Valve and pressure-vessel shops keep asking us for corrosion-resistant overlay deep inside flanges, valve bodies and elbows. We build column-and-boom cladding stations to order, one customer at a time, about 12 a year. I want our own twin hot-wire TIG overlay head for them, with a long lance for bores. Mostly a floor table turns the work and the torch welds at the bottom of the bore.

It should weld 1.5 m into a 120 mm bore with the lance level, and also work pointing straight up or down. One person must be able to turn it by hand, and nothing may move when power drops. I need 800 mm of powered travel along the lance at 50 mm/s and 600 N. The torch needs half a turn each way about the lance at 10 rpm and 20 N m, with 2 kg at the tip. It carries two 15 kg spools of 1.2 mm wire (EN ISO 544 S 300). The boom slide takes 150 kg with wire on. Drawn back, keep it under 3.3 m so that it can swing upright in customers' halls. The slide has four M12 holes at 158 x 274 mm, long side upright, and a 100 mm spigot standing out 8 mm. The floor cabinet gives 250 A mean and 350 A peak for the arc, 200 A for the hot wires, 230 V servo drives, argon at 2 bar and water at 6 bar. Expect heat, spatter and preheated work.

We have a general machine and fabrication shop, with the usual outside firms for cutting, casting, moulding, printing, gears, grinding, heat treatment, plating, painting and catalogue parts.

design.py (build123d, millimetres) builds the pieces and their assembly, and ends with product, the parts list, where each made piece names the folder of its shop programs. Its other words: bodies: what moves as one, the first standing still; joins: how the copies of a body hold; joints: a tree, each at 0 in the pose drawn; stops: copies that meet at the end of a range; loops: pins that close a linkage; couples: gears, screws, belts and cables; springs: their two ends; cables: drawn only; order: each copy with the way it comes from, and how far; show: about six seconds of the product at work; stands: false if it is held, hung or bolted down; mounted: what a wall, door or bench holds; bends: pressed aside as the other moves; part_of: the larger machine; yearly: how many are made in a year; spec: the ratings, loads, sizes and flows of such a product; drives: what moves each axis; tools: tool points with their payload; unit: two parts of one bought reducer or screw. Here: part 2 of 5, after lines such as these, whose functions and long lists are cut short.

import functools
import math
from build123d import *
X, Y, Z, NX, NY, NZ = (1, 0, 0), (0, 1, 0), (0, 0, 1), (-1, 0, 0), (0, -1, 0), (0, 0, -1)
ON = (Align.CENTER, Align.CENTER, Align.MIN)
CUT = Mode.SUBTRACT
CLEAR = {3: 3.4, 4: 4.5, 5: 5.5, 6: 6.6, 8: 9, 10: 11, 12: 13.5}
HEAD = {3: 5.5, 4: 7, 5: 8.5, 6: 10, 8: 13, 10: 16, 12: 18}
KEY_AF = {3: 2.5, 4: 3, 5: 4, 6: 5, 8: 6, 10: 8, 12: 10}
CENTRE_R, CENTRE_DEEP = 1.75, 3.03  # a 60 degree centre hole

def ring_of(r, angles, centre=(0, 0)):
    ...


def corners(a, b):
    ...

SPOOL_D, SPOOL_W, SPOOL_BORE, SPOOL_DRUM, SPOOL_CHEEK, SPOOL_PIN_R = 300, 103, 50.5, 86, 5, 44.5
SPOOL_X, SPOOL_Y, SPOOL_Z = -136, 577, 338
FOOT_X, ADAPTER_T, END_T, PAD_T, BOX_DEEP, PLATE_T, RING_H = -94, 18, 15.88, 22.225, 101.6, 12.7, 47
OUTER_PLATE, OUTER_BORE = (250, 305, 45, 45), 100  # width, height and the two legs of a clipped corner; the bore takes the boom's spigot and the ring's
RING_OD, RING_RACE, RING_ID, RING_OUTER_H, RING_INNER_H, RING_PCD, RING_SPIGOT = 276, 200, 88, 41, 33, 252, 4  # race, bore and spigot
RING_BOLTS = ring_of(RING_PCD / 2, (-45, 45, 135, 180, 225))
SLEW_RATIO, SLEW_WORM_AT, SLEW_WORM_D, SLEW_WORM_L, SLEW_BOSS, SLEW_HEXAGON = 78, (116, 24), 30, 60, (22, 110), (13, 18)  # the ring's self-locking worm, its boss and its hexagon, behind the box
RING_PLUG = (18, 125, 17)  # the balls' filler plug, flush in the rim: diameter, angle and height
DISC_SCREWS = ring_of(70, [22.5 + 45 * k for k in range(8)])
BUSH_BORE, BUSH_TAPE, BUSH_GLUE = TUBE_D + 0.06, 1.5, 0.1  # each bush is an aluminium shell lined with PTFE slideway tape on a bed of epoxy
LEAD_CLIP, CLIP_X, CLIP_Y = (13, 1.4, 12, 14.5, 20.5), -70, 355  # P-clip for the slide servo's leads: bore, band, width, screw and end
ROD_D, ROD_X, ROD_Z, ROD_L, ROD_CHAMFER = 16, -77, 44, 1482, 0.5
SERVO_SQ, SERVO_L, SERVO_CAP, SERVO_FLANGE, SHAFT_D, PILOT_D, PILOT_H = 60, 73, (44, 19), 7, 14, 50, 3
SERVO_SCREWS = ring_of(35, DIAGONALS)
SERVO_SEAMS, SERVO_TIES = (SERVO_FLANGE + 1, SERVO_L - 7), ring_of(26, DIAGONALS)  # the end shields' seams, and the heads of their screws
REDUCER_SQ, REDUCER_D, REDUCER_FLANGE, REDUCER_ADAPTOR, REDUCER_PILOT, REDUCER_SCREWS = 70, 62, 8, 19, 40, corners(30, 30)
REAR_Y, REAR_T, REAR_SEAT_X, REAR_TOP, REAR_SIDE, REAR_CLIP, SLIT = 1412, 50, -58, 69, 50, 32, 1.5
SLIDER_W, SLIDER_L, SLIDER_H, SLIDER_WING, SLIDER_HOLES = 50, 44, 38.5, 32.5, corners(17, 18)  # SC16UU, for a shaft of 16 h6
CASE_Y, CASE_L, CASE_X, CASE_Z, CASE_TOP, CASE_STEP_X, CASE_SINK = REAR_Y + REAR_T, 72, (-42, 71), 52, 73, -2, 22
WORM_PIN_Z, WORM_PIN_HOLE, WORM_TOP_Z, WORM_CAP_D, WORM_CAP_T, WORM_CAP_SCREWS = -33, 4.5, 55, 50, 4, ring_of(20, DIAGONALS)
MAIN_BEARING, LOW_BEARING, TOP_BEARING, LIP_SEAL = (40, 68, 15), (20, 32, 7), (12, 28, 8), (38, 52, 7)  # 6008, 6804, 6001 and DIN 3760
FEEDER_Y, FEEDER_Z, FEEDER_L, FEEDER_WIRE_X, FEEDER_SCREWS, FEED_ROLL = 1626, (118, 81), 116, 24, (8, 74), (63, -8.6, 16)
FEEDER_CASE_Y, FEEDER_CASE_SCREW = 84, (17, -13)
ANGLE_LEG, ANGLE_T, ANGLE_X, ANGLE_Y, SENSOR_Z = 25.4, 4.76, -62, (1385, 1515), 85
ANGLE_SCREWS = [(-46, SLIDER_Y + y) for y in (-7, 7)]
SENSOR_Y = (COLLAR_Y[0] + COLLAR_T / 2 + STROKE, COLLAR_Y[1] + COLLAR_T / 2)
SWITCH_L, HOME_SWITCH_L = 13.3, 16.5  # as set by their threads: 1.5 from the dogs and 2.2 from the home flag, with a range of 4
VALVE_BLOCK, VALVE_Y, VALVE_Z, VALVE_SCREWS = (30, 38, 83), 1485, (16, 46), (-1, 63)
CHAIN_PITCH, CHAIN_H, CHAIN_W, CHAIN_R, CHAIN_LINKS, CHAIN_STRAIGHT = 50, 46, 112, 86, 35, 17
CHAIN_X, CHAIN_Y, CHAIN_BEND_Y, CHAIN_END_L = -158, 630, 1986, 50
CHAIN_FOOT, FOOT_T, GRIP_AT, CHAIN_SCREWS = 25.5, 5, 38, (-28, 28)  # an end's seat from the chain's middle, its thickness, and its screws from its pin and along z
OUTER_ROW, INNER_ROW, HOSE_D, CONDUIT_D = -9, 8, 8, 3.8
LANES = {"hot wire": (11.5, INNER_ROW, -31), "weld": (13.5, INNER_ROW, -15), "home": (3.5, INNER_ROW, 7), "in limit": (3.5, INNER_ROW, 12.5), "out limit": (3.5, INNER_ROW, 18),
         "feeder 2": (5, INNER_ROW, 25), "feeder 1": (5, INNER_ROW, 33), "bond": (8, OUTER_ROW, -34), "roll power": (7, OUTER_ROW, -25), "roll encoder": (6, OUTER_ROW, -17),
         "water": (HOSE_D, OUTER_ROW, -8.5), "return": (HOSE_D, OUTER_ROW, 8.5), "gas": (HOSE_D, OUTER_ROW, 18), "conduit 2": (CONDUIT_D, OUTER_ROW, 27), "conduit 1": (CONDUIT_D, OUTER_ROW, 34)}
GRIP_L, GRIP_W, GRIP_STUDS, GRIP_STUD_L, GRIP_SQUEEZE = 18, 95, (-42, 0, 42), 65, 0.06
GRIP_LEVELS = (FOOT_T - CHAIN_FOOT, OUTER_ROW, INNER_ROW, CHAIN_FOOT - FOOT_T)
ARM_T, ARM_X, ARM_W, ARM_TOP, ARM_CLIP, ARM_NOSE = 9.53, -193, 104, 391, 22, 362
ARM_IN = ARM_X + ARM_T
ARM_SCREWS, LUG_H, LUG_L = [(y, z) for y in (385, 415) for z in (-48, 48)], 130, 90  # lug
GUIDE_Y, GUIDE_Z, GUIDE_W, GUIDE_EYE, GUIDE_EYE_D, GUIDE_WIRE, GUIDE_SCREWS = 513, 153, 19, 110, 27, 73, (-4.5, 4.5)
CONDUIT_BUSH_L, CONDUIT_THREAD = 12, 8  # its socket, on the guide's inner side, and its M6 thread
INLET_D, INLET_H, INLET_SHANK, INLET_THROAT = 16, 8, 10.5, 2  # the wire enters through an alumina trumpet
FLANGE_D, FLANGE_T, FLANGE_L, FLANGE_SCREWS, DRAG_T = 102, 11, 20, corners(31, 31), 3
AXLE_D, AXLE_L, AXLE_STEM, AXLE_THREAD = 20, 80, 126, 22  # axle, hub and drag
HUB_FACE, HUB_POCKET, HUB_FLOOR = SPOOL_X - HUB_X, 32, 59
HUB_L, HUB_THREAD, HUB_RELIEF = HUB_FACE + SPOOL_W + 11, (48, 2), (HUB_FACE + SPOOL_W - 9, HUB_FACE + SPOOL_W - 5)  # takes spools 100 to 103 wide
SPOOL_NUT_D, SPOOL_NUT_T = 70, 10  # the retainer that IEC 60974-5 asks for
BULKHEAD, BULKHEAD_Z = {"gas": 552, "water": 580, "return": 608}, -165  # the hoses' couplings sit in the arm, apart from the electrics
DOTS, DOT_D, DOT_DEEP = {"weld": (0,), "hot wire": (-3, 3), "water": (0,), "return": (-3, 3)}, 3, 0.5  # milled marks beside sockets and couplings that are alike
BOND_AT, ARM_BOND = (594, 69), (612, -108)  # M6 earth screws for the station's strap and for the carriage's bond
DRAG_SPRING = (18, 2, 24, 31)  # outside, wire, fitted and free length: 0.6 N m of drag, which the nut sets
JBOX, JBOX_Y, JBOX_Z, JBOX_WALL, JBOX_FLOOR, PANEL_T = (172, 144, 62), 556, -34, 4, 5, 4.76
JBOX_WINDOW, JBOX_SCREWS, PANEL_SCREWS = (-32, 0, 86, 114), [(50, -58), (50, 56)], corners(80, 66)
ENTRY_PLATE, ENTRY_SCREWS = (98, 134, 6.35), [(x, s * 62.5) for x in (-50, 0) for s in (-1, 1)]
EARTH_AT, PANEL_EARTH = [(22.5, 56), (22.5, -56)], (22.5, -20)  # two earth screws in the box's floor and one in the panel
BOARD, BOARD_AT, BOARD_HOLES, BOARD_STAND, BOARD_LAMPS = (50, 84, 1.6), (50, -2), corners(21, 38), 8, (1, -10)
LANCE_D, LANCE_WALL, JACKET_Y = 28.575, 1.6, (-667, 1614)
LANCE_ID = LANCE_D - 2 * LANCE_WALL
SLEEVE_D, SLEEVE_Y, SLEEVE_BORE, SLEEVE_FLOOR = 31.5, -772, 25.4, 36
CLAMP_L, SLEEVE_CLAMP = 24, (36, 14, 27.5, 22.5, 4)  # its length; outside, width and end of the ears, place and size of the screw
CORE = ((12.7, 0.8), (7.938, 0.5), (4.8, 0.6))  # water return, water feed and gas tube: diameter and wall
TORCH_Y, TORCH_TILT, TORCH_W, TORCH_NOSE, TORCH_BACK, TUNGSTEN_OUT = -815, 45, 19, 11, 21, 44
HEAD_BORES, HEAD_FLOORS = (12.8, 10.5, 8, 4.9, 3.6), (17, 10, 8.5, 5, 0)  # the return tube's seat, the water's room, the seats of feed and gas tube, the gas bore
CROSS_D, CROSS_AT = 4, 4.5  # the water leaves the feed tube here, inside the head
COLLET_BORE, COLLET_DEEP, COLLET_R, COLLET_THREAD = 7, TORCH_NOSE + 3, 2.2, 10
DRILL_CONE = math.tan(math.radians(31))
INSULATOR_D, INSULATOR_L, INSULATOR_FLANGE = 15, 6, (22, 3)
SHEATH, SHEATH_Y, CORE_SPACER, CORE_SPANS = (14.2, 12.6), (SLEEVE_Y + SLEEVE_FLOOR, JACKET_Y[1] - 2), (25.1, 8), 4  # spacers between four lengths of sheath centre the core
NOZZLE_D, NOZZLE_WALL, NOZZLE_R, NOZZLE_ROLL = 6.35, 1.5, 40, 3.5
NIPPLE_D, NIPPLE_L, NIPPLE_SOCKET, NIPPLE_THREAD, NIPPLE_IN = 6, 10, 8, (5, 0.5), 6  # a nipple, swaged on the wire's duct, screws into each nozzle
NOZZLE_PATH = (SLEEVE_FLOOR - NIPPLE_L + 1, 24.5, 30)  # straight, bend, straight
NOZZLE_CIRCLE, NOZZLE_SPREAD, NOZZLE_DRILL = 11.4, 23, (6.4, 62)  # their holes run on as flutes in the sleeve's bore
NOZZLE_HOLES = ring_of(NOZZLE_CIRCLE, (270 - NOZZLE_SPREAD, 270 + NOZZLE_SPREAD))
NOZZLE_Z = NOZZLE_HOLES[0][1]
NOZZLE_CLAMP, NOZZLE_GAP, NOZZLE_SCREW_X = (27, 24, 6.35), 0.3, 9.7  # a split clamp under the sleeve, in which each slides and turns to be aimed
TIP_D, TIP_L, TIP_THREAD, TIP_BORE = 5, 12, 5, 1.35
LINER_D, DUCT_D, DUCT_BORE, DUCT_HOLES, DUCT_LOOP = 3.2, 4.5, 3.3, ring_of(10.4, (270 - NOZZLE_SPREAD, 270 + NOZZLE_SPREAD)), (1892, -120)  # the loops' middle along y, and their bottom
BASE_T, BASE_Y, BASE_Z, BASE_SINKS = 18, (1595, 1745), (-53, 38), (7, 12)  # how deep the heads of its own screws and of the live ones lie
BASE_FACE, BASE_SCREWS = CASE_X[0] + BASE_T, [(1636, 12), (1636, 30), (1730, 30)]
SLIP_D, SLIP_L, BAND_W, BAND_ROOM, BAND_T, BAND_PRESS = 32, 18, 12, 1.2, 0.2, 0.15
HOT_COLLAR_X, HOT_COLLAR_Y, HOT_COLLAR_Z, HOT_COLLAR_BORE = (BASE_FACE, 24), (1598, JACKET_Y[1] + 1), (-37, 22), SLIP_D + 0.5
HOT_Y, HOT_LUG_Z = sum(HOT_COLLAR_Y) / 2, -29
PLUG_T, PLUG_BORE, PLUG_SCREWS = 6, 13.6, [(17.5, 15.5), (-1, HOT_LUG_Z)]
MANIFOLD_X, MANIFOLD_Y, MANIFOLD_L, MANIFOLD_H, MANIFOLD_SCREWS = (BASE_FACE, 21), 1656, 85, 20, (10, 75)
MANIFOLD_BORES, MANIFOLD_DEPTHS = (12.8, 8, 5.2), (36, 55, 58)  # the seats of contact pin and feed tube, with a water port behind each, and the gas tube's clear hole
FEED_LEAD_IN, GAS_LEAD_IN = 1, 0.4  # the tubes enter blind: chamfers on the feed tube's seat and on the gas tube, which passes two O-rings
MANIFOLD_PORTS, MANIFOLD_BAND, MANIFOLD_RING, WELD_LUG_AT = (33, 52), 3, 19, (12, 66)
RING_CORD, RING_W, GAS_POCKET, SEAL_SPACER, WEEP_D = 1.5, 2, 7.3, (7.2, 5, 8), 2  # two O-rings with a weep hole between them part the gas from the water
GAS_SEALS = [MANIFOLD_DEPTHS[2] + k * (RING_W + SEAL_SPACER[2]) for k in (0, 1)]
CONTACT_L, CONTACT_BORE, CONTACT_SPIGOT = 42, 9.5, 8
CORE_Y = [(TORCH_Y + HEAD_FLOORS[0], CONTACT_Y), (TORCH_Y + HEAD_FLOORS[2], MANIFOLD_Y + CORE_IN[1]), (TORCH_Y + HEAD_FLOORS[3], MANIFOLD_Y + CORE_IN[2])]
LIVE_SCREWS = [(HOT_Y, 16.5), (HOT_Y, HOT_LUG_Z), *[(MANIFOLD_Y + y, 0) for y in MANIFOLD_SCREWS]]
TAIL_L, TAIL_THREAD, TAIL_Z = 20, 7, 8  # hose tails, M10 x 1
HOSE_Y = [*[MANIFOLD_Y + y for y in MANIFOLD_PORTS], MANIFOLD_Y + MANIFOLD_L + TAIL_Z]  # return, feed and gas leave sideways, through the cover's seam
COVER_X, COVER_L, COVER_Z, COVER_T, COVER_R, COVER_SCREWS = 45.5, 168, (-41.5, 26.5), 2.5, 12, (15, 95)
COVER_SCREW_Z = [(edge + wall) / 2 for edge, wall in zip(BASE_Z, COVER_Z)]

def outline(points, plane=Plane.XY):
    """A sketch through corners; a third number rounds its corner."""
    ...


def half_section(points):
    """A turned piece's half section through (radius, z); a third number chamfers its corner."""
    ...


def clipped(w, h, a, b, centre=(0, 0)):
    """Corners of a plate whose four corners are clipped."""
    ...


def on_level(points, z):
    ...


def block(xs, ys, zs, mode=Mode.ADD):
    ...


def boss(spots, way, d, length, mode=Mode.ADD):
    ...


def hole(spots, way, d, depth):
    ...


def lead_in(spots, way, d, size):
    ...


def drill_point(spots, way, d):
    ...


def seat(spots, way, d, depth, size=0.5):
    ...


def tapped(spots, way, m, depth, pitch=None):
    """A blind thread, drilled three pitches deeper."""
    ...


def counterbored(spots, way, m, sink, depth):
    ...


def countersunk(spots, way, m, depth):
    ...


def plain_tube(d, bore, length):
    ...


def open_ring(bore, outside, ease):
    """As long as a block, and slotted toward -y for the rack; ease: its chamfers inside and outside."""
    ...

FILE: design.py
def grip_hole(d):
    return round(d * (1 - GRIP_SQUEEZE), 1)


def clamp_bar(k):
    """One layer of a cable clamp, drawn about the chain's middle; the leads run along y."""
    low, high = GRIP_LEVELS[k:k + 2]
    with BuildPart() as part:
        block((low, high), (-GRIP_L / 2, GRIP_L / 2), (-GRIP_W / 2, GRIP_W / 2))
        for d, row, z in LANES.values():
            if row in (low, high):
                hole([(row, -GRIP_L / 2, z)], Y, grip_hole(d), GRIP_L)
        hole([(low, 0, z) for z in GRIP_STUDS], X, CLEAR[5], high - low)
    return part.part


def make_outer_clamp_bar():
    return clamp_bar(0)


def make_middle_clamp_bar():
    return clamp_bar(1)


def make_inner_clamp_bar():
    return clamp_bar(2)


def make_sensor_bracket():
    with BuildPart() as part:
        extrude(outline([(0, 0), (ANGLE_LEG, 0), (ANGLE_LEG, ANGLE_T), (ANGLE_T, ANGLE_T), (ANGLE_T, ANGLE_LEG), (0, ANGLE_LEG)], Plane.XZ), ANGLE_Y[0] - ANGLE_Y[1])
        hole([(x - ANGLE_X, y - ANGLE_Y[0], 0) for x, y in ANGLE_SCREWS], Z, CLEAR[4], ANGLE_T)
        hole([(0, y - ANGLE_Y[0], SENSOR_Z - REAR_TOP) for y in SENSOR_Y], X, 8, ANGLE_T)
    return part.part


# ---------------------------------------------------------------- spool arm and spools

def make_spool_arm():
    """Both arms in one plate, drawn from the line between the spools."""
    front, back = -ARM_W / 2, ARM_W / 2
    half = [(back, ARM_TOP - ARM_CLIP), (back - ARM_CLIP, ARM_TOP), (front + ARM_CLIP, ARM_TOP), (front, ARM_TOP - ARM_CLIP), (front, 186, 90), (ARM_NOSE - SPOOL_Y, 90, 10)]
    window = [(5, 141, 6), (-68, 141, 6), (-147, 91, 12)]
    both = lambda points: points + [(p[0], -p[1], *p[2:]) for p in points[::-1]]
    here = lambda points: [(y - SPOOL_Y, z, 0) for y, z in points]
    with BuildPart() as part:
        extrude(outline(both(half)), ARM_T)
        extrude(outline(both(window)), ARM_T, mode=CUT)
        hole(here(ARM_SCREWS), Z, 8, ARM_T)
        hole([(y, s * SPOOL_Z + z, 0) for y, z in FLANGE_SCREWS for s in (-1, 1)], Z, CLEAR[6], ARM_T)
        hole(here([(GUIDE_Y, s * GUIDE_Z + z) for z in GUIDE_SCREWS for s in (-1, 1)]), Z, CLEAR[4], ARM_T)
        hole(here([(CHAIN_Y - GRIP_AT, z) for z in CHAIN_SCREWS + GRIP_STUDS] + [(JBOX_Y + y, JBOX_Z - z) for y, z in JBOX_SCREWS]), Z, 5, ARM_T)
        hole(here([BOND_AT, ARM_BOND]), Z, 6, ARM_T)
        hole(here([(y, BULKHEAD_Z) for y in BULKHEAD.values()]), Z, SOCKET_THREAD["Hose coupling"][0], ARM_T)
        hole(here([(BULKHEAD[name] + dot, BULKHEAD_Z - 18) for name in ("water", "return") for dot in DOTS[name]]), Z, DOT_D, DOT_DEEP)
    return part.part


def make_wire_guide():
    with BuildPart() as part:
        with BuildSketch():
            Rectangle(GUIDE_EYE, GUIDE_W, align=(Align.MIN, Align.CENTER))
            with Locations((GUIDE_EYE, 0)):
                Circle(GUIDE_EYE_D / 2)
        extrude(amount=ARM_T / 2, both=True)
        hole([(GUIDE_EYE, 0, -ARM_T / 2)], Z, 4, ARM_T)
        hole([(GUIDE_WIRE, -GUIDE_W / 2, 0)], Y, 5, GUIDE_W)  # for the wire's inlet
        hole([(GUIDE_WIRE, -GUIDE_W / 2, 0)], Y, 6, CONDUIT_THREAD + 1.5)  # for the conduit's bush
        tapped([(0, y, 0) for y in GUIDE_SCREWS], X, 4, 8)
    return part.part


def make_axle_flange():
    with BuildPart() as part:
        revolve(half_section([(12.6, 0), (FLANGE_D / 2, 0, 0.5), (FLANGE_D / 2, FLANGE_T, 1), (37, FLANGE_T), (37, FLANGE_L, 0.5), (AXLE_D / 2, FLANGE_L), (AXLE_D / 2, 4, 0.5), (12.6, 4)]), Axis.Z)
        hole(on_level(FLANGE_SCREWS, 0), Z, 6, FLANGE_T)
    return part.part


def make_spool_axle():
    press, run = AXLE_D / 2 + 0.02, AXLE_D / 2 - 0.05
    with BuildPart() as part:
        revolve(half_section([(0, 0.2), (12.4, 0.2, 0.4), (12.4, 4), (press, 4), (press, FLANGE_L), (run, FLANGE_L + 0.5), (run, AXLE_L, 1), (5, AXLE_L), (5, AXLE_STEM, 1),
                              (CENTRE_R, AXLE_STEM), (0, AXLE_STEM - CENTRE_DEEP)]), Axis.Z)
    return part.part


def make_drag_washer():
    return plain_tube(72, AXLE_D + 1, DRAG_T)


def make_spool_hub():
    barrel, threaded, (shoulder, run_out) = SPOOL_BORE / 2 - 0.15, HUB_THREAD[0] / 2, HUB_RELIEF
    with BuildPart() as part:
        revolve(half_section([(AXLE_D / 2 + 0.05, 0, 0.5), (SPOOL_DRUM / 2, 0, 0.5), (SPOOL_DRUM / 2, HUB_FACE - 16), (FLANGE_D / 2, HUB_FACE - 16, 0.5), (FLANGE_D / 2, HUB_FACE, 0.5), (barrel, HUB_FACE),
                              (barrel, shoulder, 1.5), (threaded - 1.5, shoulder), (threaded - 1.5, run_out), (threaded, run_out), (threaded, HUB_L, 1.5),
                              (HUB_POCKET / 2, HUB_L, 0.5), (HUB_POCKET / 2, HUB_FLOOR), (AXLE_D / 2 + 0.05, HUB_FLOOR)]), Axis.Z)
        tapped([(SPOOL_PIN_R, 0, HUB_FACE)], NZ, 4, 11.5)  # the head of its screw is the spool's drive pin
    return part.part


def make_spool_nut():
    """A knurled ring that clamps the spool on its hub and drive pin, and turns with them."""
    with BuildPart() as part:
        revolve(half_section([(HUB_THREAD[0] / 2, 0), (SPOOL_NUT_D / 2, 0, 1), (SPOOL_NUT_D / 2, SPOOL_NUT_T, 1), (HUB_THREAD[0] / 2, SPOOL_NUT_T)]), Axis.Z)
    return part.part


def make_drag_spring():
    return plain_tube(DRAG_SPRING[0], DRAG_SPRING[0] - 2 * DRAG_SPRING[1], DRAG_SPRING[2])


# ---------------------------------------------------------------- lance and torch

def make_lance_jacket():
    return plain_tube(LANCE_D, LANCE_ID, JACKET_Y[1] - JACKET_Y[0])


def core_tube(k):
    return plain_tube(CORE[k][0], CORE[k][0] - 2 * CORE[k][1], CORE_Y[k][1] - CORE_Y[k][0])


def make_return_tube():
    return core_tube(0)


def make_feed_tube():
    """Brazed in the head; its other end turns and slides in the manifold."""
    with BuildPart() as part:
        add(core_tube(1))
        hole([(0, -CORE[1][0], CROSS_AT)], Y, CROSS_D, 2 * CORE[1][0])
    return part.part


def make_gas_tube():
    with BuildPart() as part:
        add(core_tube(2))
        chamfer(part.edges().filter_by(GeomType.CIRCLE).group_by(SortBy.RADIUS)[-1], GAS_LEAD_IN)
    return part.part


def make_end_sleeve():
    """The flat under its nose halves the nozzles' holes, for their clamp."""
    length, (drill, deep), (wide, long, _) = JACKET_Y[0] - SLEEVE_Y, NOZZLE_DRILL, NOZZLE_CLAMP
    shoulder = length - CLAMP_L / 2 - 0.5
    with BuildPart() as part:
        revolve(half_section([(INSULATOR_D / 2, 0, 0.3), (SLEEVE_D / 2, 0, 0.3), (SLEEVE_D / 2, shoulder, 0.3), (LANCE_D / 2, shoulder), (LANCE_D / 2, length, 0.4), (SLEEVE_BORE / 2, length, 0.4),
                              (SLEEVE_BORE / 2, SLEEVE_FLOOR), (INSULATOR_D / 2, SLEEVE_FLOOR)]), Axis.Z)
        hole([(x, -z, 0) for x, z in NOZZLE_HOLES], Z, drill, deep)
        drill_point([(x, -z, deep) for x, z in NOZZLE_HOLES], Z, drill)
        block((-wide / 2, wide / 2), (-NOZZLE_Z, SLEEVE_D), (0, long + 0.5), CUT)
        tapped([(s * NOZZLE_SCREW_X, -NOZZLE_Z, long / 2) for s in (-1, 1)], NY, 3, 10.2)
    return part.part


def make_nozzle_clamp():
    """Drawn about the nozzles' plane. It grips each over its whole length, with 600 N and more, and passes it the heating current."""
    wide, long, thick = NOZZLE_CLAMP
    with BuildPart() as part:
        block((-wide / 2, wide / 2), (0, long), (-NOZZLE_GAP - thick, -NOZZLE_GAP))
        hole([(x, 0, 0) for x, _ in NOZZLE_HOLES], Y, NOZZLE_D, long)
        countersunk([(s * NOZZLE_SCREW_X, long / 2, -NOZZLE_GAP - thick) for s in (-1, 1)], Z, 3, thick)
    return part.part


def make_sleeve_clamp():
    """A slit ring on the lance with two ears toward +y, and a screw across them from -x."""
    d, wide, reach, at, m = SLEEVE_CLAMP
    with BuildPart() as part:
        with BuildSketch() as sketch:
            Circle(d / 2)
            Rectangle(wide, reach, align=(Align.CENTER, Align.MIN))
            fillet(sketch.vertices().filter_by(lambda v: abs(abs(v.X) - wide / 2) < 0.01 and v.Y < reach - 1), 3.3)
        extrude(amount=CLAMP_L)
        hole([(0, 0, 0)], Z, LANCE_D + 0.02, CLAMP_L)
        hole([(0, at, CLAMP_L / 2)], NX, CLEAR[m], wide / 2)
        hole([(0, at, CLAMP_L / 2)], X, m, wide / 2)
        block((-SLIT / 2, SLIT / 2), (0, reach), (0, CLAMP_L), CUT)
    return part.part


def make_neck_insulator():
    bore, outside, (flange, thick) = CORE[0][0] / 2 + 0.05, INSULATOR_D / 2 - 0.04, INSULATOR_FLANGE
    with BuildPart() as part:
        revolve(half_section([(bore, -thick), (flange / 2, -thick), (flange / 2, 0), (outside, 0), (outside, INSULATOR_L, 0.3), (bore, INSULATOR_L, 0.3)]), Axis.Z)
        hole([(x, -z, 0) for x, z in NOZZLE_HOLES], NZ, NOZZLE_D + 1, thick)  # notches for the nozzles
    return part.part


def make_core_spacer():
    """Glued on the core, it slides in the jacket; its two notches carry the wires' ducts."""
    (d, long), bore = CORE_SPACER, CORE[0][0] + 0.1
    with BuildPart() as part:
        revolve(half_section([(bore / 2, 0), (d / 2, 0, 0.8), (d / 2, long, 0.8), (bore / 2, long)]), Axis.Z)
        with BuildSketch():
            for x, z in DUCT_HOLES:
                SlotCenterPoint((x, 3 - z), (x, -z), DUCT_D + 0.1)
        extrude(amount=long, mode=CUT)
    return part.part


TORCH_WAY = (0, -math.cos(math.radians(TORCH_TILT)), -math.sin(math.radians(TORCH_TILT)))


def along_torch(s):
    return (0, s * TORCH_WAY[1], s * TORCH_WAY[2])


def make_torch_head():
    """An elbow about the point where the torch's axis meets the lance's. The three tubes end in it, and the water turns back 5 from the collet."""
    half, (_, cy, cz) = TORCH_W / 2, TORCH_WAY
    knee, nose = half * math.tan(math.radians(TORCH_TILT / 2)), along_torch(TORCH_NOSE)
    with BuildPart() as part:
        extrude(outline([(TORCH_BACK, -half), (TORCH_BACK, half), (-knee, half), (nose[1] + half * cz, nose[2] - half * cy), (nose[1] - half * cz, nose[2] + half * cy), (knee, -half, 3.3)], Plane.YZ), half, both=True)
        for d, floor in zip(HEAD_BORES, HEAD_FLOORS):
            hole([(0, TORCH_BACK, 0)], NY, d, TORCH_BACK - floor)
        tapped([nose], (0, -cy, -cz), COLLET_THREAD, 6.5, 1)  # M10 x 1 for the collet body
        hole([nose], (0, -cy, -cz), COLLET_BORE, COLLET_DEEP)
        drill_point([along_torch(TORCH_NOSE - COLLET_DEEP)], (0, -cy, -cz), COLLET_BORE)  # the collet's back bears on it
    return part.part


def nozzle_line():
    """Centre line of a wire nozzle, along x and bent toward y."""
    first, down, last = NOZZLE_PATH
    with BuildLine() as line:
        a = Line((0, 0), (first, 0))
        b = JernArc(a @ 1, a % 1, NOZZLE_R, down)
        Line(b @ 1, b @ 1 + (b % 1) * last)
    return line.wire()


def make_wire_nozzle():
    path, (m, pitch), deep = nozzle_line(), NIPPLE_THREAD, NIPPLE_IN + 1
    with BuildPart() as part:
        with BuildSketch(Plane.YZ):
            Circle(NOZZLE_D / 2)
            Circle(NOZZLE_D / 2 - NOZZLE_WALL, mode=CUT)
        sweep(path=path)
        hole([path @ 1], -(path % 1), 4, TIP_THREAD + 2)  # M4 for the contact tip
        tapped([(0, 0, 0)], X, m, deep, pitch)  # M5 x 0.5 for the duct's nipple
        drill_point([(deep + 3 * pitch, 0, 0)], X, m - pitch)  # leads a new liner out of the nipple into the bore
    return part.part


# ---------------------------------------------------------------- rotary feed-through

def make_slip_sleeve():
    bore = LANCE_D / 2 + 0.04
    with BuildPart() as part:
        revolve(half_section([(bore, 0, 0.3), (SLIP_D / 2, 0, 0.3), (SLIP_D / 2, SLIP_L, 1), (bore, SLIP_L, 0.3)]), Axis.Z)
    return part.part


def make_contact_pin():
    """The return tube's end, on which contact band and O-ring run; its spigot is soldered into the tube."""
    bore, outside, spigot = CONTACT_BORE / 2, CORE[0][0] / 2, CORE[0][0] / 2 - CORE[0][1] - 0.03
    with BuildPart() as part:
        revolve(half_section([(bore, -CONTACT_SPIGOT), (spigot, -CONTACT_SPIGOT, 0.3), (spigot, 0), (outside, 0), (outside, CONTACT_L, 1), (bore, CONTACT_L)]), Axis.Z)
    return part.part


def make_hot_wire_collar():
    """Drawn about the lance axis, from its front face. Only its band touches the slip sleeve."""
    long = HOT_COLLAR_Y[1] - HOT_COLLAR_Y[0]
    with BuildPart() as part:
        block(HOT_COLLAR_X, (0, long), HOT_COLLAR_Z)
        seat([(0, 0, 0)], Y, HOT_COLLAR_BORE, long, 0.4)
        hole([(0, (long - BAND_W) / 2, 0)], Y, SLIP_D + 2 * BAND_ROOM, BAND_W)
        tapped([(HOT_COLLAR_X[0], long / 2, z) for _, z in LIVE_SCREWS[:2]], X, 5, 11.3)
        tapped([(HOT_COLLAR_X[1], long / 2, HOT_LUG_Z)], NX, 6, 13.7)
        tapped([(x, long, z) for x, z in PLUG_SCREWS], NY, 4, 9.2)
    return part.part


def make_core_plug():
    """Closes the jacket's mouth, and holds the wires' ducts still where they leave it."""
    with BuildPart() as part:
        block((HOT_COLLAR_X[0] + 1, HOT_COLLAR_X[1]), (0, PLUG_T), HOT_COLLAR_Z)
        seat([(0, 0, 0)], Y, PLUG_BORE, PLUG_T)
        for x, z in DUCT_HOLES:
            seat([(x, 0, z)], Y, DUCT_D + 0.1, PLUG_T, 0.4)
        hole([(x, 0, z) for x, z in PLUG_SCREWS], Y, CLEAR[4], PLUG_T)
    return part.part


def make_manifold():
    """The core turns and slides in its stepped bore. The arc's lug is bolted straight to it, and its band lies in the dry, ahead of the O-ring."""
    (left, right), half, front, back = MANIFOLD_X, MANIFOLD_H / 2, [(0, 0, 0)], [(0, MANIFOLD_L, 0)]
    with BuildPart() as part:
        block(MANIFOLD_X, (0, MANIFOLD_L), (-half, half))
        for d, depth in zip(MANIFOLD_BORES, MANIFOLD_DEPTHS):
            hole(front, Y, d, depth)
        lead_in(front, Y, MANIFOLD_BORES[0], 0.5)
        lead_in([(0, MANIFOLD_DEPTHS[0], 0)], Y, MANIFOLD_BORES[1], FEED_LEAD_IN)
        drill_point([(0, MANIFOLD_DEPTHS[1], 0)], Y, MANIFOLD_BORES[1])  # leads the gas tube into its hole
        for start, wide in ((MANIFOLD_BAND, BAND_W), (MANIFOLD_RING, RING_W)):
            hole([(0, start, 0)], Y, CORE[0][0] + 2 * BAND_ROOM, wide)
        hole(back, NY, GAS_POCKET, MANIFOLD_L - GAS_SEALS[0])
        tapped(back, NY, 10, TAIL_THREAD + 1.5, 1)
        hole([(0, sum(GAS_SEALS) / 2 + RING_W / 2, -half)], Z, WEEP_D, half)
        tapped([(right, y, 0) for y in MANIFOLD_PORTS], NX, 10, TAIL_THREAD + 1.5, 1)
        hole([(right, y, 0) for y in MANIFOLD_PORTS], NX, 5, right)
        tapped([(left, y, 0) for y in MANIFOLD_SCREWS], X, 5, 11.3)
        tapped([(*WELD_LUG_AT, -half)], Z, 8, 13.3)
    return part.part


def make_seal_spacer():
    return plain_tube(*SEAL_SPACER)

def make_terminal_base():
    """Drawn in the y and z of the head, from its front edge. The heads of the live screws lie 7 from the carriage plate."""
    here = lambda points, z: [(y - BASE_Y[0], up, z) for y, up in points]
    with BuildPart() as part:
        block((0, BASE_Y[1] - BASE_Y[0]), BASE_Z, (0, BASE_T))
        counterbored(here(BASE_SCREWS, BASE_T), NZ, 5, BASE_SINKS[0], BASE_T)
        counterbored(here(LIVE_SCREWS, 0), Z, 5, BASE_SINKS[1], BASE_T)
        tapped([(y, z, BASE_T) for y in COVER_SCREWS for z in COVER_SCREW_Z], NZ, 4, 10.6)
    return part.part


def cover_half(k):
    """The lower (0) or upper (1) half, drawn about the lance axis from its front. Each is held by two screws in its flange."""
    side, wall = 2 * k - 1, COVER_Z[k]
    section = lambda less: outline([(BASE_FACE, 0), (COVER_X - less, 0), (COVER_X - less, wall - side * less, COVER_R - less), (BASE_FACE, wall - side * less)], Plane.XZ.offset(-less))
    with BuildPart() as part:
        extrude(section(0), COVER_L, dir=Y)
        extrude(section(COVER_T), COVER_L - COVER_T - k * COVER_T, dir=Y, mode=CUT)  # the lower one is open behind, for the cables
        block((BASE_FACE, BASE_FACE + COVER_T), (0, COVER_SCREWS[1] + 10), sorted((wall, BASE_Z[k])))
        hole([(BASE_FACE, y, COVER_SCREW_Z[k]) for y in COVER_SCREWS], X, CLEAR[4], COVER_T)
        hole([(0, 0, 0)], Y, SLIP_D + 3, COVER_T)
        hole([(COVER_X, y - BASE_Y[0], 0) for y in HOSE_Y], NX, HOSE_D + 1, COVER_T)
        if not k:
            block((BASE_FACE, 1), (COVER_SCREWS[1] + 15, COVER_L), (wall, wall + COVER_T), CUT)  # lets the wires' ducts down
    return part.part


def make_lower_cover():
    return cover_half(0)


def make_upper_cover():
    return cover_half(1)


# ---------------------------------------------------------------- junction box

# Sockets in the panel: kind, and place along y and down z from the box's middle
SOCKETS = {"weld": ("Current socket", -60, 6), "hot wire": ("Current socket", -60, 42), "slide power": ("Slide power socket", -60, -28), "roll power": ("Roll power socket", -27, -18),
           "control": ("Control socket", 62, 15), "slide encoder": ("Slide encoder socket", -56, -55), "roll encoder": ("Roll encoder socket", -36, -44),
           "lamps": ("Sight glass", BOARD_AT[0] + BOARD_LAMPS[0], BOARD_AT[1] + BOARD_LAMPS[1])}
SOCKET_THREAD = {"Current socket": (20, 1.5), "Hose coupling": (14, 1.5), "Slide power socket": (20, 1.5), "Roll power socket": (16, 1.5), "Control socket": (20, 1.5),
                 "Slide encoder socket": (12, 1), "Roll encoder socket": (12, 1), "Sight glass": (20, 1.5)}
SOCKET_L = 11  # of thread
GLANDS = {"Current gland": (20, 24, 24, 14), "Lead gland": (12, 15, 20, 7)}  # thread, spanner, height and thickest lead
GLAND_PITCH, GLAND_L = 1.5, 7
# Each lead leaves the box through a gland of its own in the entry plate: kind and place
ENTRIES = {"weld": ("Current gland", -60, 6), "hot wire": ("Current gland", -60, 42), "slide power": ("Lead gland", -64, -24), "slide encoder": ("Lead gland", -64, -46),
           "roll power": ("Lead gland", -30, -2), "roll encoder": ("Lead gland", -42, -24), "feeder 1": ("Lead gland", -42, -46), "feeder 2": ("Lead gland", -20, -46),
           "out limit": ("Lead gland", 1, -46), "in limit": ("Lead gland", -20, -24), "home": ("Lead gland", 1, -24)}


def make_junction_box():
    w, h, deep = JBOX
    with BuildPart() as part:
        with BuildSketch():
            RectangleRounded(w, h, 5)
        extrude(amount=deep)
        with BuildSketch(Plane.XY.offset(JBOX_FLOOR)):
            RectangleRounded(w - 2 * JBOX_WALL, h - 2 * JBOX_WALL, 22)
        extrude(amount=deep, mode=CUT)
        with BuildSketch():
            with Locations(JBOX_WINDOW[:2]):
                RectangleRounded(*JBOX_WINDOW[2:], 10)
        extrude(amount=JBOX_FLOOR, mode=CUT)
        hole(on_level(JBOX_SCREWS, 0), Z, CLEAR[5], JBOX_FLOOR)
        hole([(BOARD_AT[0] + x, BOARD_AT[1] + y, 0) for x, y in BOARD_HOLES], Z, 3, JBOX_FLOOR)
        hole(on_level(EARTH_AT + ENTRY_SCREWS, 0), Z, 4, JBOX_FLOOR)
        tapped(on_level(PANEL_SCREWS, deep), NZ, 4, 8.5)
    return part.part


def make_socket_panel():
    with BuildPart() as part:
        with BuildSketch():
            RectangleRounded(*JBOX[:2], 5)
        extrude(amount=PANEL_T)
        hole(on_level(PANEL_SCREWS, 0), Z, CLEAR[4], PANEL_T)
        hole([(*PANEL_EARTH, 0)], Z, 4, PANEL_T)
        for kind, x, y in SOCKETS.values():
            hole([(x, y, 0)], Z, SOCKET_THREAD[kind][0], PANEL_T)
        hole([(SOCKETS[name][1] + 22, SOCKETS[name][2] + dot, PANEL_T) for name in ("weld", "hot wire") for dot in DOTS[name]], NZ, DOT_D, DOT_DEEP)
    return part.part


def make_entry_plate():
    """Screwed over the window from inside, so a pulled lead draws it against the floor."""
    wide, high, thick = ENTRY_PLATE
    with BuildPart() as part:
        with BuildSketch():
            with Locations(JBOX_WINDOW[:2]):
                RectangleRounded(wide, high, 21)
        extrude(amount=thick)
        hole(on_level(ENTRY_SCREWS, 0), Z, CLEAR[4], thick)
        for kind, x, y in ENTRIES.values():
            hole([(x, y, 0)], Z, GLANDS[kind][0], thick)
    return part.part


def make_signal_board():
    with BuildPart() as part:
        Box(*BOARD, align=ON)
        hole(on_level(BOARD_HOLES, 0), Z, 3.2, BOARD[2])
    return part.part


# ---------------------------------------------------------------- bought parts

def hexagon(across_flats, z, height, mode=Mode.ADD):
    extrude(outline(ring_of(across_flats / math.sqrt(3), range(0, 360, 60)), Plane.XY.offset(z)), height, mode=mode)


@functools.cache
def cap_screw(m, length):
    with BuildPart() as part:
        revolve(half_section([(0, -length), (m / 2, -length, min(0.12 * m, 0.6)), (m / 2, 0), (HEAD[m] / 2, 0), (HEAD[m] / 2, m, 0.08 * m), (0, m)]), Axis.Z)
        hexagon(KEY_AF[m], 0.45 * m, m, CUT)
    return part.part


@functools.cache
def flat_screw(m, length):
    with BuildPart() as part:
        revolve(half_section([(0, -length), (m / 2, -length, 0.1 * m), (m / 2, -0.62 * m), (1.12 * m, 0), (0, 0)]), Axis.Z)
        hexagon(0.63 * m, -0.44 * m, m, CUT)
    return part.part


@functools.cache
def set_screw(m, length):
    with BuildPart() as part:
        revolve(half_section([(0, -length), (m / 2, -length, 0.1 * m), (m / 2, 0), (0, 0)]), Axis.Z)
        hexagon(m / 2, -min(0.52 * m, length / 2), m, CUT)
    return part.part


@functools.cache
def dowel(d, length):
    with BuildPart() as part:
        revolve(half_section([(0, 0), (d / 2, 0, 0.1 * d), (d / 2, length, 0.1 * d), (0, length)]), Axis.Z)
    return part.part


@functools.cache
def stop_nut(m, across_flats, hexagon_h, height):
    with BuildPart() as part:
        hexagon(across_flats, 0, hexagon_h)
        revolve(half_section([(0, hexagon_h), (0.47 * across_flats, hexagon_h), (0.4 * across_flats, height), (0, height)]), Axis.Z)
        hole([(0, 0, 0)], Z, m, height)
    return part.part


def parallel_key(w, length):
    """DIN 6885 A, lying on z = 0 along x."""
    with BuildPart() as part:
        with BuildSketch():
            SlotOverall(length, w)
        extrude(amount=w)
        chamfer(part.faces().sort_by(Axis.Z)[0].edges() + part.faces().sort_by(Axis.Z)[-1].edges(), 0.3 if w > 4 else 0.2)
    return part.part


def bearing_ring(sizes, outer):
    bore, outside, width = sizes
    race = bore + 0.32 * (outside - bore)
    return plain_tube(outside, race + 0.1, width) if outer else plain_tube(race, bore, width)


def make_ring_outer():
    """The slew drive's housing; its worm lies along y, and its shaft comes out toward -y."""
    (out, high), (d, reach) = SLEW_WORM_AT, SLEW_BOSS
    with BuildPart() as part:
        revolve(half_section([(RING_RACE / 2 + 0.05, RING_H - RING_OUTER_H), (RING_OD / 2, RING_H - RING_OUTER_H, 1), (RING_OD / 2, RING_H, 1), (RING_RACE / 2 + 0.05, RING_H, 0.5)]), Axis.Z)
        boss([(out, -SLEW_WORM_L / 2, high)], NY, d, reach - SLEW_WORM_L / 2)
        hole([(out, SLEW_WORM_L / 2 + 0.05, high)], NY, SLEW_WORM_D + 2.4, SLEW_WORM_L + 0.1)
        hole([(out, SLEW_WORM_L / 2 + 16, high)], NY, 15.06, RING_OD)
        hole(on_level(RING_BOLTS, RING_H), NZ, 12, 24)
        with BuildSketch(Plane((0, 0, RING_PLUG[2]), z_dir=(*ring_of(1, [RING_PLUG[1]])[0], 0)).offset(RING_OD / 2)):
            Circle(RING_PLUG[0] / 2 + 0.5)
            Circle(RING_PLUG[0] / 2, mode=CUT)
        extrude(amount=-1.5, mode=CUT)
    return part.part


def make_ring_inner():
    """The slew drive's worm wheel, with its teeth left out."""
    spigot = OUTER_BORE / 2 - 0.03
    with BuildPart() as part:
        revolve(half_section([(RING_ID / 2, -RING_SPIGOT, 1), (spigot, -RING_SPIGOT, 0.5), (spigot, 0), (RING_RACE / 2, 0, 1), (RING_RACE / 2, RING_INNER_H, 1), (RING_ID / 2, RING_INNER_H, 1)]), Axis.Z)
        hole(on_level(DISC_SCREWS, 0), Z, CLEAR[8], RING_INNER_H)
    return part.part


def make_ring_worm():
    """z = 0 is the middle of its thread, which is left out; a 13 mm socket on a ratchet or driver winds it."""
    with BuildPart() as part:
        Cylinder(SLEW_WORM_D / 2, SLEW_WORM_L)
        boss([(0, 0, -SLEW_WORM_L / 2 - 15)], Z, 15, SLEW_WORM_L / 2 + 15 + SLEW_BOSS[1] + 2)
        hexagon(SLEW_HEXAGON[0], SLEW_BOSS[1] + 2, SLEW_HEXAGON[1])
    return part.part


def make_clamp_lever():
    """z = 0 is the tip of its M12 stud."""
    with BuildPart() as part:
        revolve(half_section([(0, 0), (6, 0, 1), (6, 25), (9, 25), (9, 30), (12, 30), (11, 52, 2), (0, 52)]), Axis.Z)
        extrude(outline([(0, 36), (80, 46, 3), (80, 54, 3), (0, 50)], Plane.XZ), 6, both=True)
    return part.part


def make_bush_lining():
    return open_ring(BUSH_BORE, BUSH_BORE + 2 * BUSH_TAPE, (0.8, 0))


def make_lead_clip():
    """Its leads run along y."""
    d, band, wide, screw, end = LEAD_CLIP
    with BuildPart() as part:
        with BuildSketch(Plane.XZ):
            Rectangle(end, 2 * band, align=Align.MIN)
            with Locations((0, d / 2 + band)):
                Circle(d / 2 + band)
                Circle(d / 2, mode=CUT)
        extrude(amount=wide / 2, both=True)
        hole([(screw, 0, 0)], Z, 5.3, 2 * band)
    return part.part


def make_guide_rod():
    with BuildPart() as part:
        revolve(half_section([(0, 0), (ROD_D / 2, 0, ROD_CHAMFER), (ROD_D / 2, ROD_L, ROD_CHAMFER), (0, ROD_L)]), Axis.Z)
    return part.part


def make_rod_slider():
    """Housed ball bush: its seat lies on z = 0, its rod along x."""
    w, rod = SLIDER_W / 2, REAR_SEAT_X - ROD_X
    with BuildPart() as part:
        extrude(outline([(-w, 0), (w, 0), (w, SLIDER_WING), (13, SLIDER_WING), (9, SLIDER_H), (-9, SLIDER_H), (-13, SLIDER_WING), (-w, SLIDER_WING)], Plane.YZ), SLIDER_L / 2, both=True)
        hole([(-SLIDER_L / 2, 0, rod)], X, ROD_D + 0.04, SLIDER_L)
        for s in (-1, 1):
            hole([(s * SLIDER_L / 2, 0, rod)], (-s, 0, 0), 28, 3.5)
        hole(on_level(SLIDER_HOLES, 0), Z, 4.3, SLIDER_H)
    return part.part


def reducer_case(length, square, clip):
    """Planetary reducer: z = 0 is its output face; square and clip are its motor flange's, through which a key reaches its screws."""
    with BuildPart() as part:
        extrude(outline(clipped(REDUCER_SQ, REDUCER_SQ, 2, 2)), REDUCER_FLANGE)
        Cylinder(REDUCER_D / 2, length, align=ON)
        extrude(outline(clipped(square, square, clip, clip), Plane.XY.offset(length)), -REDUCER_ADAPTOR)
        boss([(0, 0, 0)], NZ, REDUCER_PILOT - 0.03, PILOT_H)
        hole([(0, 0, -PILOT_H)], Z, 27, 1)
        hole([(0, 0, -PILOT_H)], Z, SHAFT_D + 0.06, length)
        hole([(0, 0, 8)], Z, 30, length - 14)
        hole([(0, 0, length)], NZ, 20, 8)
        hole([(0, 0, length)], NZ, PILOT_D, PILOT_H + 0.5)
        hole(on_level(REDUCER_SCREWS, 0), Z, CLEAR[5], length)
        hole(on_level(SERVO_SCREWS, length), NZ, 5, 12)
    return part.part


def reducer_input(length):
    with BuildPart() as part:
        boss([(0, 0, length - 6.05)], NZ, 29.94, 28)
        hole([(0, 0, length)], NZ, SHAFT_D + 0.02, 31)
        block((0, SHAFT_D / 2 + 2.3), (-2.5, 2.5), (length - 31, length), CUT)
    return part.part


def reducer_output(length, shaft, keyed):
    with BuildPart() as part:
        revolve(half_section([(0, -shaft), (SHAFT_D / 2, -shaft, 0.5), (SHAFT_D / 2, 8.05), (14.97, 8.05), (14.97, length - 34.1), (0, length - 34.1)]), Axis.Z)
        if keyed:
            with BuildSketch(Plane.YZ.offset(SHAFT_D / 2 - 3)):
                with Locations((0, 14 - shaft)):
                    SlotOverall(20, 4.98, rotation=90)
            extrude(amount=3, mode=CUT)
        else:
            hole([(-SHAFT_D, 0, -CASE_Z - WORM_PIN_Z)], X, 3.98, 2 * SHAFT_D)
    return part.part


def servo_stator(back):
    """z = 0 is its flange; the leads leave toward +y or -y, as back says."""
    with BuildPart() as part:
        extrude(outline(clipped(SERVO_SQ, SERVO_SQ, 2, 2)), SERVO_L)
        with BuildSketch(Plane.XY.offset(SERVO_FLANGE)):
            with Locations(*corners(SERVO_SQ / 2, SERVO_SQ / 2)):
                RectangleRounded(20.5, 20.5, 5)
        extrude(amount=SERVO_L, mode=CUT)
        revolve(half_section([(0, SERVO_L), (SERVO_CAP[0] / 2, SERVO_L), (SERVO_CAP[0] / 2, SERVO_L + SERVO_CAP[1], 1.5), (0, SERVO_L + SERVO_CAP[1])]), Axis.Z)
        for z in SERVO_SEAMS:
            with BuildSketch(Plane.XY.offset(z)):
                Rectangle(SERVO_SQ + 2, SERVO_SQ + 2)
                Rectangle(SERVO_SQ - 1, SERVO_SQ - 1, mode=CUT)
            extrude(amount=0.6, mode=CUT)
        boss(on_level(SERVO_TIES, SERVO_L), Z, 5, 2)
        hole(on_level(SERVO_TIES, SERVO_L + 2), NZ, 2.5, 1.5)
        boss([(0, 0, 0)], NZ, PILOT_D - 0.03, PILOT_H)
        block((-17, 9), sorted((back * SERVO_SQ / 2, back * (SERVO_SQ / 2 + 12))), (44, 64))  # power and encoder plugs
        block((-SERVO_SQ / 2 - 4, -SERVO_SQ / 2), (-12, 12), (46, 64))  # terminal cover
        hole(on_level(SERVO_SCREWS, 0), Z, CLEAR[5], SERVO_FLANGE)
        hole([(0, 0, -PILOT_H)], Z, SHAFT_D + 0.06, SERVO_L + 10)
        hole([(0, 0, 12)], Z, 32, 44)
    return part.part


def make_servo_rotor():
    with BuildPart() as part:
        revolve(half_section([(0, -30), (SHAFT_D / 2, -30, 0.5), (SHAFT_D / 2, 12.05), (15.7, 12.05), (15.7, 55.95), (SHAFT_D / 2, 55.95), (SHAFT_D / 2, SERVO_L + 5), (0, SERVO_L + 5)]), Axis.Z)
        block((0, SHAFT_D / 2 + 2), (-2.49, 2.49), (-28, -8))  # its key
    return part.part


def make_lock_nut():
    with BuildPart() as part:
        revolve(half_section([(MAIN_BEARING[0] / 2, 0), (24.5, 0), (28, 2), (28, 8), (MAIN_BEARING[0] / 2, 8)]), Axis.Z)
        with PolarLocations(28, 4):
            Box(6, 6.5, 8, align=ON, mode=CUT)
    return part.part


def make_grease_plug():
    with BuildPart() as part:
        revolve(half_section([(0, -8), (5, -8, 0.6), (5, 0), (7.5, 0), (7.5, 8, 2), (0, 8)]), Axis.Z)
        hexagon(5, 3, 5, CUT)
    return part.part


def make_valve_block():
    """Two needle valves, for gas and water; the face that seats is x = 0."""
    deep, long, high = VALVE_BLOCK
    with BuildPart() as part:
        block((0, deep), (-long / 2, long / 2), (CASE_TOP - high, CASE_TOP))
        hole([(deep, 0, z) for z in VALVE_Z], NX, 10, 12)
        boss([(x, long / 2, z) for x in (9, 22) for z in VALVE_Z], Y, 6, 12)
        counterbored([(deep, 0, z) for z in VALVE_SCREWS], NX, 5, 8, deep)
    return part.part


def make_valve_needle():
    with BuildPart() as part:
        revolve(half_section([(0, -10), (5, -10, 0.5), (5, 12), (8.5, 12, 0.8), (8.5, 20, 0.8), (4.5, 20), (4.5, 26, 0.5), (0, 26)]), Axis.Z)
        hexagon(4, 22, 4, CUT)
    return part.part


def make_proximity_switch():
    """M8 barrel; z = 0 is the face of its collar, and it senses toward -z."""
    with BuildPart() as part:
        revolve(half_section([(0, -SWITCH_L), (4, -SWITCH_L, 0.5), (4, 0), (6.5, 0), (6.5, 20, 1), (3, 20), (3, 24), (0, 24)]), Axis.Z)
    return part.part


def make_home_switch():
    with BuildPart() as part:
        revolve(half_section([(0, -HOME_SWITCH_L), (4, -HOME_SWITCH_L, 0.5), (4, 0), (6.5, 0), (6.5, 14, 1), (3, 14), (3, 18), (0, 18)]), Axis.Z)
    return part.part


def make_wire_feeder():
    """The wire runs along +y through inlet, straightener, drive and pressure roll, and out beside the gear motor; the face that seats is x = 0."""
    y, z, d = FEED_ROLL
    with BuildPart() as part:
        block((0, 8), (0, FEEDER_CASE_Y), (-18, 18))
        block((0, FEEDER_WIRE_X + 6), (-6, 0), (-7, 7))
        hole([(FEEDER_WIRE_X, -6, 0)], Y, 4.2, 6)
        block((-20, 35), (FEEDER_CASE_Y, FEEDER_L), (-18, 18))
        boss([(-2, FEEDER_L, 0)], Y, 35, 72)
        boss([(8, y, -z), (8, 22, -z), (8, 33, z), (8, 44, -z)], X, d, FEEDER_WIRE_X - 4)
        boss([(FEEDER_WIRE_X, FEEDER_CASE_Y, 0)], NY, 7, 4)
        hole([(FEEDER_WIRE_X, 76, 0)], Y, DUCT_D + 0.1, FEEDER_L)
        hole([(FEEDER_CASE_SCREW[0], FEEDER_CASE_Y, FEEDER_CASE_SCREW[1])], Y, 4, 12)
        hole([(2, y, z)], X, 8, 6)
        hole([(3.95, y, z)], X, 12, 2.1)
        hole([(0, s, 0) for s in FEEDER_SCREWS], X, CLEAR[5], 8)
    return part.part


def make_feed_roll():
    with BuildPart() as part:
        revolve(half_section([(0, 2.05), (3.97, 2.05), (3.97, 4), (5.9, 4), (5.9, 6), (3.97, 6), (3.97, 8.05), (FEED_ROLL[2] / 2, 8.05), (FEED_ROLL[2] / 2, FEEDER_WIRE_X + 4, 0.5), (0, FEEDER_WIRE_X + 4)]), Axis.Z)
    return part.part


def chain_cheeks(eye, pin):
    """The side plates of a link that runs from its eye at y = 0 to its pin one pitch on."""
    r, w, mid = CHAIN_H / 2, CHAIN_W / 2, CHAIN_PITCH / 2
    with BuildPart() as part:
        for s in (-1, 1):
            if eye:
                with BuildSketch(Plane.XY.offset(s * w)):
                    Circle(r)
                    Rectangle(CHAIN_H, CHAIN_PITCH - 12 if pin else CHAIN_END_L, align=(Align.CENTER, Align.MIN))
                    Circle(6.1, mode=CUT)
                    if pin:
                        with Locations((0, CHAIN_PITCH)):
                            Circle(r + 0.5, mode=CUT)
                extrude(amount=-s * 3.8)
            if pin:
                with BuildSketch(Plane.XY.offset(s * (w - 4))):
                    with Locations((0, CHAIN_PITCH)):
                        Circle(r)
                        Rectangle(CHAIN_H, CHAIN_PITCH - 12 if eye else CHAIN_END_L, align=(Align.CENTER, Align.MAX))
                    if eye:
                        Circle(r + 0.5, mode=CUT)
                extrude(amount=-s * 4)
                boss([(0, CHAIN_PITCH, s * w)], (0, 0, -s), 12, 5)
            block((-r, r), (mid - 1.4, mid + 1.4), sorted((s * w, s * (w - 8))))
    return part.part


def make_chain_link():
    r, w = CHAIN_H / 2, CHAIN_W / 2 - 6
    with BuildPart() as part:
        add(chain_cheeks(True, True))
        for xs in ((-r, 4 - r), (r - 4, r)):
            block(xs, (14, CHAIN_PITCH - 14), (-w, w))
    return part.part


def make_chain_fixed_end():
    face, w, y = ARM_IN - CHAIN_X, CHAIN_W / 2 - 4, CHAIN_PITCH - GRIP_AT
    with BuildPart() as part:
        add(chain_cheeks(False, True))
        block((face, GRIP_LEVELS[0]), (CHAIN_PITCH - CHAIN_END_L, 24), (-w, w))
        countersunk([(GRIP_LEVELS[0], y, z) for z in CHAIN_SCREWS], NX, 5, FOOT_T)
        hole([(face, y, z) for z in GRIP_STUDS], X, CLEAR[5], FOOT_T)
    return part.part


def make_chain_moving_end():
    w = CHAIN_W / 2
    with BuildPart() as part:
        add(chain_cheeks(True, False))
        block((GRIP_LEVELS[3], CHAIN_FOOT), (26, CHAIN_END_L), (-w, w))
        countersunk([(GRIP_LEVELS[3], GRIP_AT, z) for z in CHAIN_SCREWS], X, 5, FOOT_T)
        hole([(CHAIN_FOOT, GRIP_AT, z) for z in GRIP_STUDS], NX, CLEAR[5], FOOT_T)
    return part.part


def make_chain_end_bracket():
    """Riveted over the moving end's upper corner, and drawn from the same pin."""
    top, front, inner = CHAIN_W / 2, CHAIN_END_L + 1.5, CHAIN_FOOT - 21
    with BuildPart() as part:
        block((inner, CHAIN_FOOT - 1), (CHAIN_END_L - 14, front), (top, top + 1.5))
        block((inner, CHAIN_FOOT - 1), (CHAIN_END_L, front), (top - 14, top))
        block((GRIP_LEVELS[3] - 1, CHAIN_FOOT - 1), (CHAIN_END_L, front), (top - 27, top))
        boss([(inner + 9, CHAIN_END_L - 7, top + 1.5)], Z, 5.5, 2)
        boss([(inner + 9, front, top - 7)], Y, 5.5, 2)
    return part.part


def make_clamp_stud():
    with BuildPart() as part:
        revolve(half_section([(0, -GRIP_STUD_L), (2.5, -GRIP_STUD_L, 0.6), (2.5, 0), (0, 0)]), Axis.Z)
    return part.part


def make_conduit_bush():
    """Screws into the wire guide from z = 0 down, and takes the conduit's end."""
    with BuildPart() as part:
        revolve(half_section([(0, -CONDUIT_THREAD), (3, -CONDUIT_THREAD, 0.5), (3, 0), (4, 0), (4, CONDUIT_BUSH_L, 0.5), (0, CONDUIT_BUSH_L)]), Axis.Z)
        hexagon(8, 0, 4)
        hole([(0, 0, -CONDUIT_THREAD)], Z, 3, CONDUIT_THREAD + 2)
        hole([(0, 0, 2)], Z, 4, CONDUIT_BUSH_L)
    return part.part


def make_wire_inlet():
    """Its head stands on z = 0. The polished flare takes the wire from any place on the spool, and its throat keeps it off the bush behind."""
    throat, flare, shank = INLET_THROAT / 2, (INLET_D - INLET_THROAT) / 2 - 1, 2.47
    with BuildPart() as part:
        revolve(outline([(throat, -INLET_SHANK), (shank, -INLET_SHANK), (shank, 0), (INLET_D / 2, 0), (INLET_D / 2, INLET_H, 0.8), (throat, INLET_H, flare)], Plane.XZ), Axis.Z)
    return part.part


def make_spool():
    r, drum = SPOOL_D / 2, SPOOL_DRUM / 2
    with BuildPart() as part:
        revolve(half_section([(SPOOL_BORE / 2, 0), (r, 0), (r, SPOOL_CHEEK), (drum, SPOOL_CHEEK), (drum, SPOOL_W - SPOOL_CHEEK), (r, SPOOL_W - SPOOL_CHEEK), (r, SPOOL_W), (SPOOL_BORE / 2, SPOOL_W)]), Axis.Z)
        hole([(SPOOL_PIN_R, 0, 0)], Z, 10, SPOOL_CHEEK - 0.5)
        hole(on_level(ring_of(r, [238]), 0), Z, 10, SPOOL_W)  # notch for the wire's end
    return part.part


def make_collet_body():
    """Front-loading collet body; z = 0 is the head's face, and the arc lies toward +z. Its shoulder stays clear, so that its thread closes the collet."""
    with BuildPart() as part:
        revolve(half_section([(2.9, -5.5), (COLLET_THREAD / 2, -5.5, 0.5), (COLLET_THREAD / 2, 0.5), (6, 0.5), (6, 10), (4.5, 10), (4.5, 18), (1.65, 18), (1.65, 16), (2.9, 14)]), Axis.Z)
        hole([(-5, 0, 12)], X, 2.5, 10)
    return part.part


def make_collet():
    back = -COLLET_DEEP - (COLLET_BORE / 2 - COLLET_R) * DRILL_CONE
    with BuildPart() as part:
        revolve(half_section([(1.6, back), (COLLET_R, back), (COLLET_R, 15.12), (1.66, 15.98), (1.58, 15.98), (1.58, 10), (1.6, 10)]), Axis.Z)
        block((-3, 3), (-0.25, 0.25), (-4, 16), CUT)
    return part.part


def make_tungsten():
    with BuildPart() as part:
        revolve(half_section([(0, -10), (1.6, -10), (1.6, TUNGSTEN_OUT - 5), (0.2, TUNGSTEN_OUT), (0, TUNGSTEN_OUT)]), Axis.Z)
    return part.part


def make_gas_cup():
    with BuildPart() as part:
        revolve(half_section([(6, 1), (10, 1, 0.5), (10, 17), (6, 25), (6, 30), (6.6, 32), (4.5, 32), (4.5, 24.5), (7, 18), (7, 10), (6, 10)]), Axis.Z)
    return part.part


def make_water_tail():
    with BuildPart() as part:
        revolve(half_section([(0, -TAIL_THREAD), (5, -TAIL_THREAD, 0.5), (5, 9), (6, 9), (6, TAIL_L, 1), (0, TAIL_L)]), Axis.Z)
        hexagon(13, 0, 6)
        hole([(0, 0, -TAIL_THREAD)], Z, 4, TAIL_THREAD + TAIL_L)
    return part.part


def o_ring(bore):
    with BuildPart() as part:
        Torus((bore + RING_CORD) / 2, RING_CORD / 2)
    return part.part


def contact_band(d):
    """Its rims lie in the groove, and its waist is sprung against a pin of d, at a strain of 0.2 %. The slits between its louvres are left out"""
    rim, waist, end = d / 2 + BAND_ROOM, d / 2 - BAND_PRESS + BAND_T, BAND_W / 2 - 0.1
    back = [(rim, -end), (rim, 1 - end), (waist, -1), (waist, 1), (rim, end - 1), (rim, end)]
    with BuildPart() as part:
        revolve(half_section(back + [(r - BAND_T, z) for r, z in back[::-1]]), Axis.Z)
    return part.part


def make_contact_tip():
    """z = 0 is its shoulder, and the wire leaves toward +z."""
    with BuildPart() as part:
        revolve(half_section([(1.1, -TIP_THREAD), (2, -TIP_THREAD, 0.4), (2, 0), (TIP_D / 2, 0), (TIP_D / 2, TIP_L - 4), (1.5, TIP_L), (TIP_BORE / 2, TIP_L), (TIP_BORE / 2, 1.5 - TIP_THREAD)]), Axis.Z)
        for side in ((-3, -2), (2, 3)):
            block(side, (-3, 3), (1.5, 6), CUT)  # spanner flats
    return part.part


def make_duct_nipple():
    """z = 0 is its shoulder on the nozzle's end, and the duct comes from +z."""
    threaded, floor = NIPPLE_THREAD[0] / 2, NIPPLE_L - NIPPLE_SOCKET
    with BuildPart() as part:
        revolve(half_section([(DUCT_BORE / 2, -NIPPLE_IN), (threaded, -NIPPLE_IN, 0.3), (threaded, 0), (NIPPLE_D / 2, 0), (NIPPLE_D / 2, NIPPLE_L, 0.3),
                              (DUCT_D / 2, NIPPLE_L), (DUCT_D / 2, floor), (DUCT_BORE / 2, floor, 0.3)]), Axis.Z)
        for side in ((-4, -2.75), (2.75, 4)):
            block(side, (-3, 3), (0, 3), CUT)  # spanner flats
    return part.part


def make_gas_elbow():
    with BuildPart() as part:
        revolve(half_section([(0, -TAIL_THREAD), (5, -TAIL_THREAD, 0.5), (5, 0), (0, 0)]), Axis.Z)
        Box(13, 13, 14, align=ON)
        boss([(0, 0, TAIL_Z)], X, 10, TAIL_L)
        boss([(9, 0, TAIL_Z)], X, 12, TAIL_L - 9)  # union nut
        hole([(0, 0, -TAIL_THREAD)], Z, 4, TAIL_THREAD + TAIL_Z + 2)
        hole([(0, 0, TAIL_Z)], X, 4, TAIL_L)
    return part.part


def cable_lug(sizes):
    """Crimped ring lug; its barrel lies along +x."""
    eye, wide, palm, end, tube, barrel = sizes
    with BuildPart() as part:
        with BuildSketch():
            Circle(wide / 2)
            Rectangle(end - barrel, tube, align=(Align.MIN, Align.CENTER))
        extrude(amount=palm)
        boss([(end - barrel, 0, tube / 2)], X, tube, barrel)
        hole([(0, 0, 0)], Z, eye, palm)
    return part.part


def panel_socket(kind, d, length):
    """Screws into its panel from +z."""
    m = SOCKET_THREAD[kind][0]
    with BuildPart() as part:
        revolve(half_section([(0, -14), (m / 2 - 2, -14), (m / 2 - 2, -SOCKET_L), (m / 2, -SOCKET_L, 0.5), (m / 2, 0), (d / 2, 0), (d / 2, length, 1), (d / 2 - 3, length), (d / 2 - 3, 5), (0, 5)]), Axis.Z)
    return part.part


def make_control_socket():
    """A bayonet with three pegs, on which neither servo's screwed plug goes."""
    with BuildPart() as part:
        add(panel_socket("Control socket", 19, 16))
        boss([(0, 0, 0)], Z, 26, 3)
        for x, y in ring_of(1, (90, 210, 330)):
            boss([(9 * x, 9 * y, 11)], (x, y, 0), 2, 2)
    return part.part


def cable_gland(kind):
    """Its hexagon seats on z = 0; the dome nut closes its seal on the lead."""
    m, across, high, bore = GLANDS[kind]
    with BuildPart() as part:
        revolve(outline([(0, -GLAND_L), (m / 2, -GLAND_L), (m / 2, 0.4 * high), (0.48 * across, 0.4 * high), (0.48 * across, high, 0.2 * across), (0, high)], Plane.XZ), Axis.Z)
        hexagon(across, 0, 0.24 * high)
        hexagon(across, 0.32 * high, 0.32 * high)
        hole([(0, 0, -GLAND_L)], Z, bore, GLAND_L + high)
    return part.part


def make_hose_coupling():
    with BuildPart() as part:
        add(panel_socket("Hose coupling", 19, 22))
        hole([(0, 0, 5)], NZ, HOSE_D - 2, 19)
    return part.part
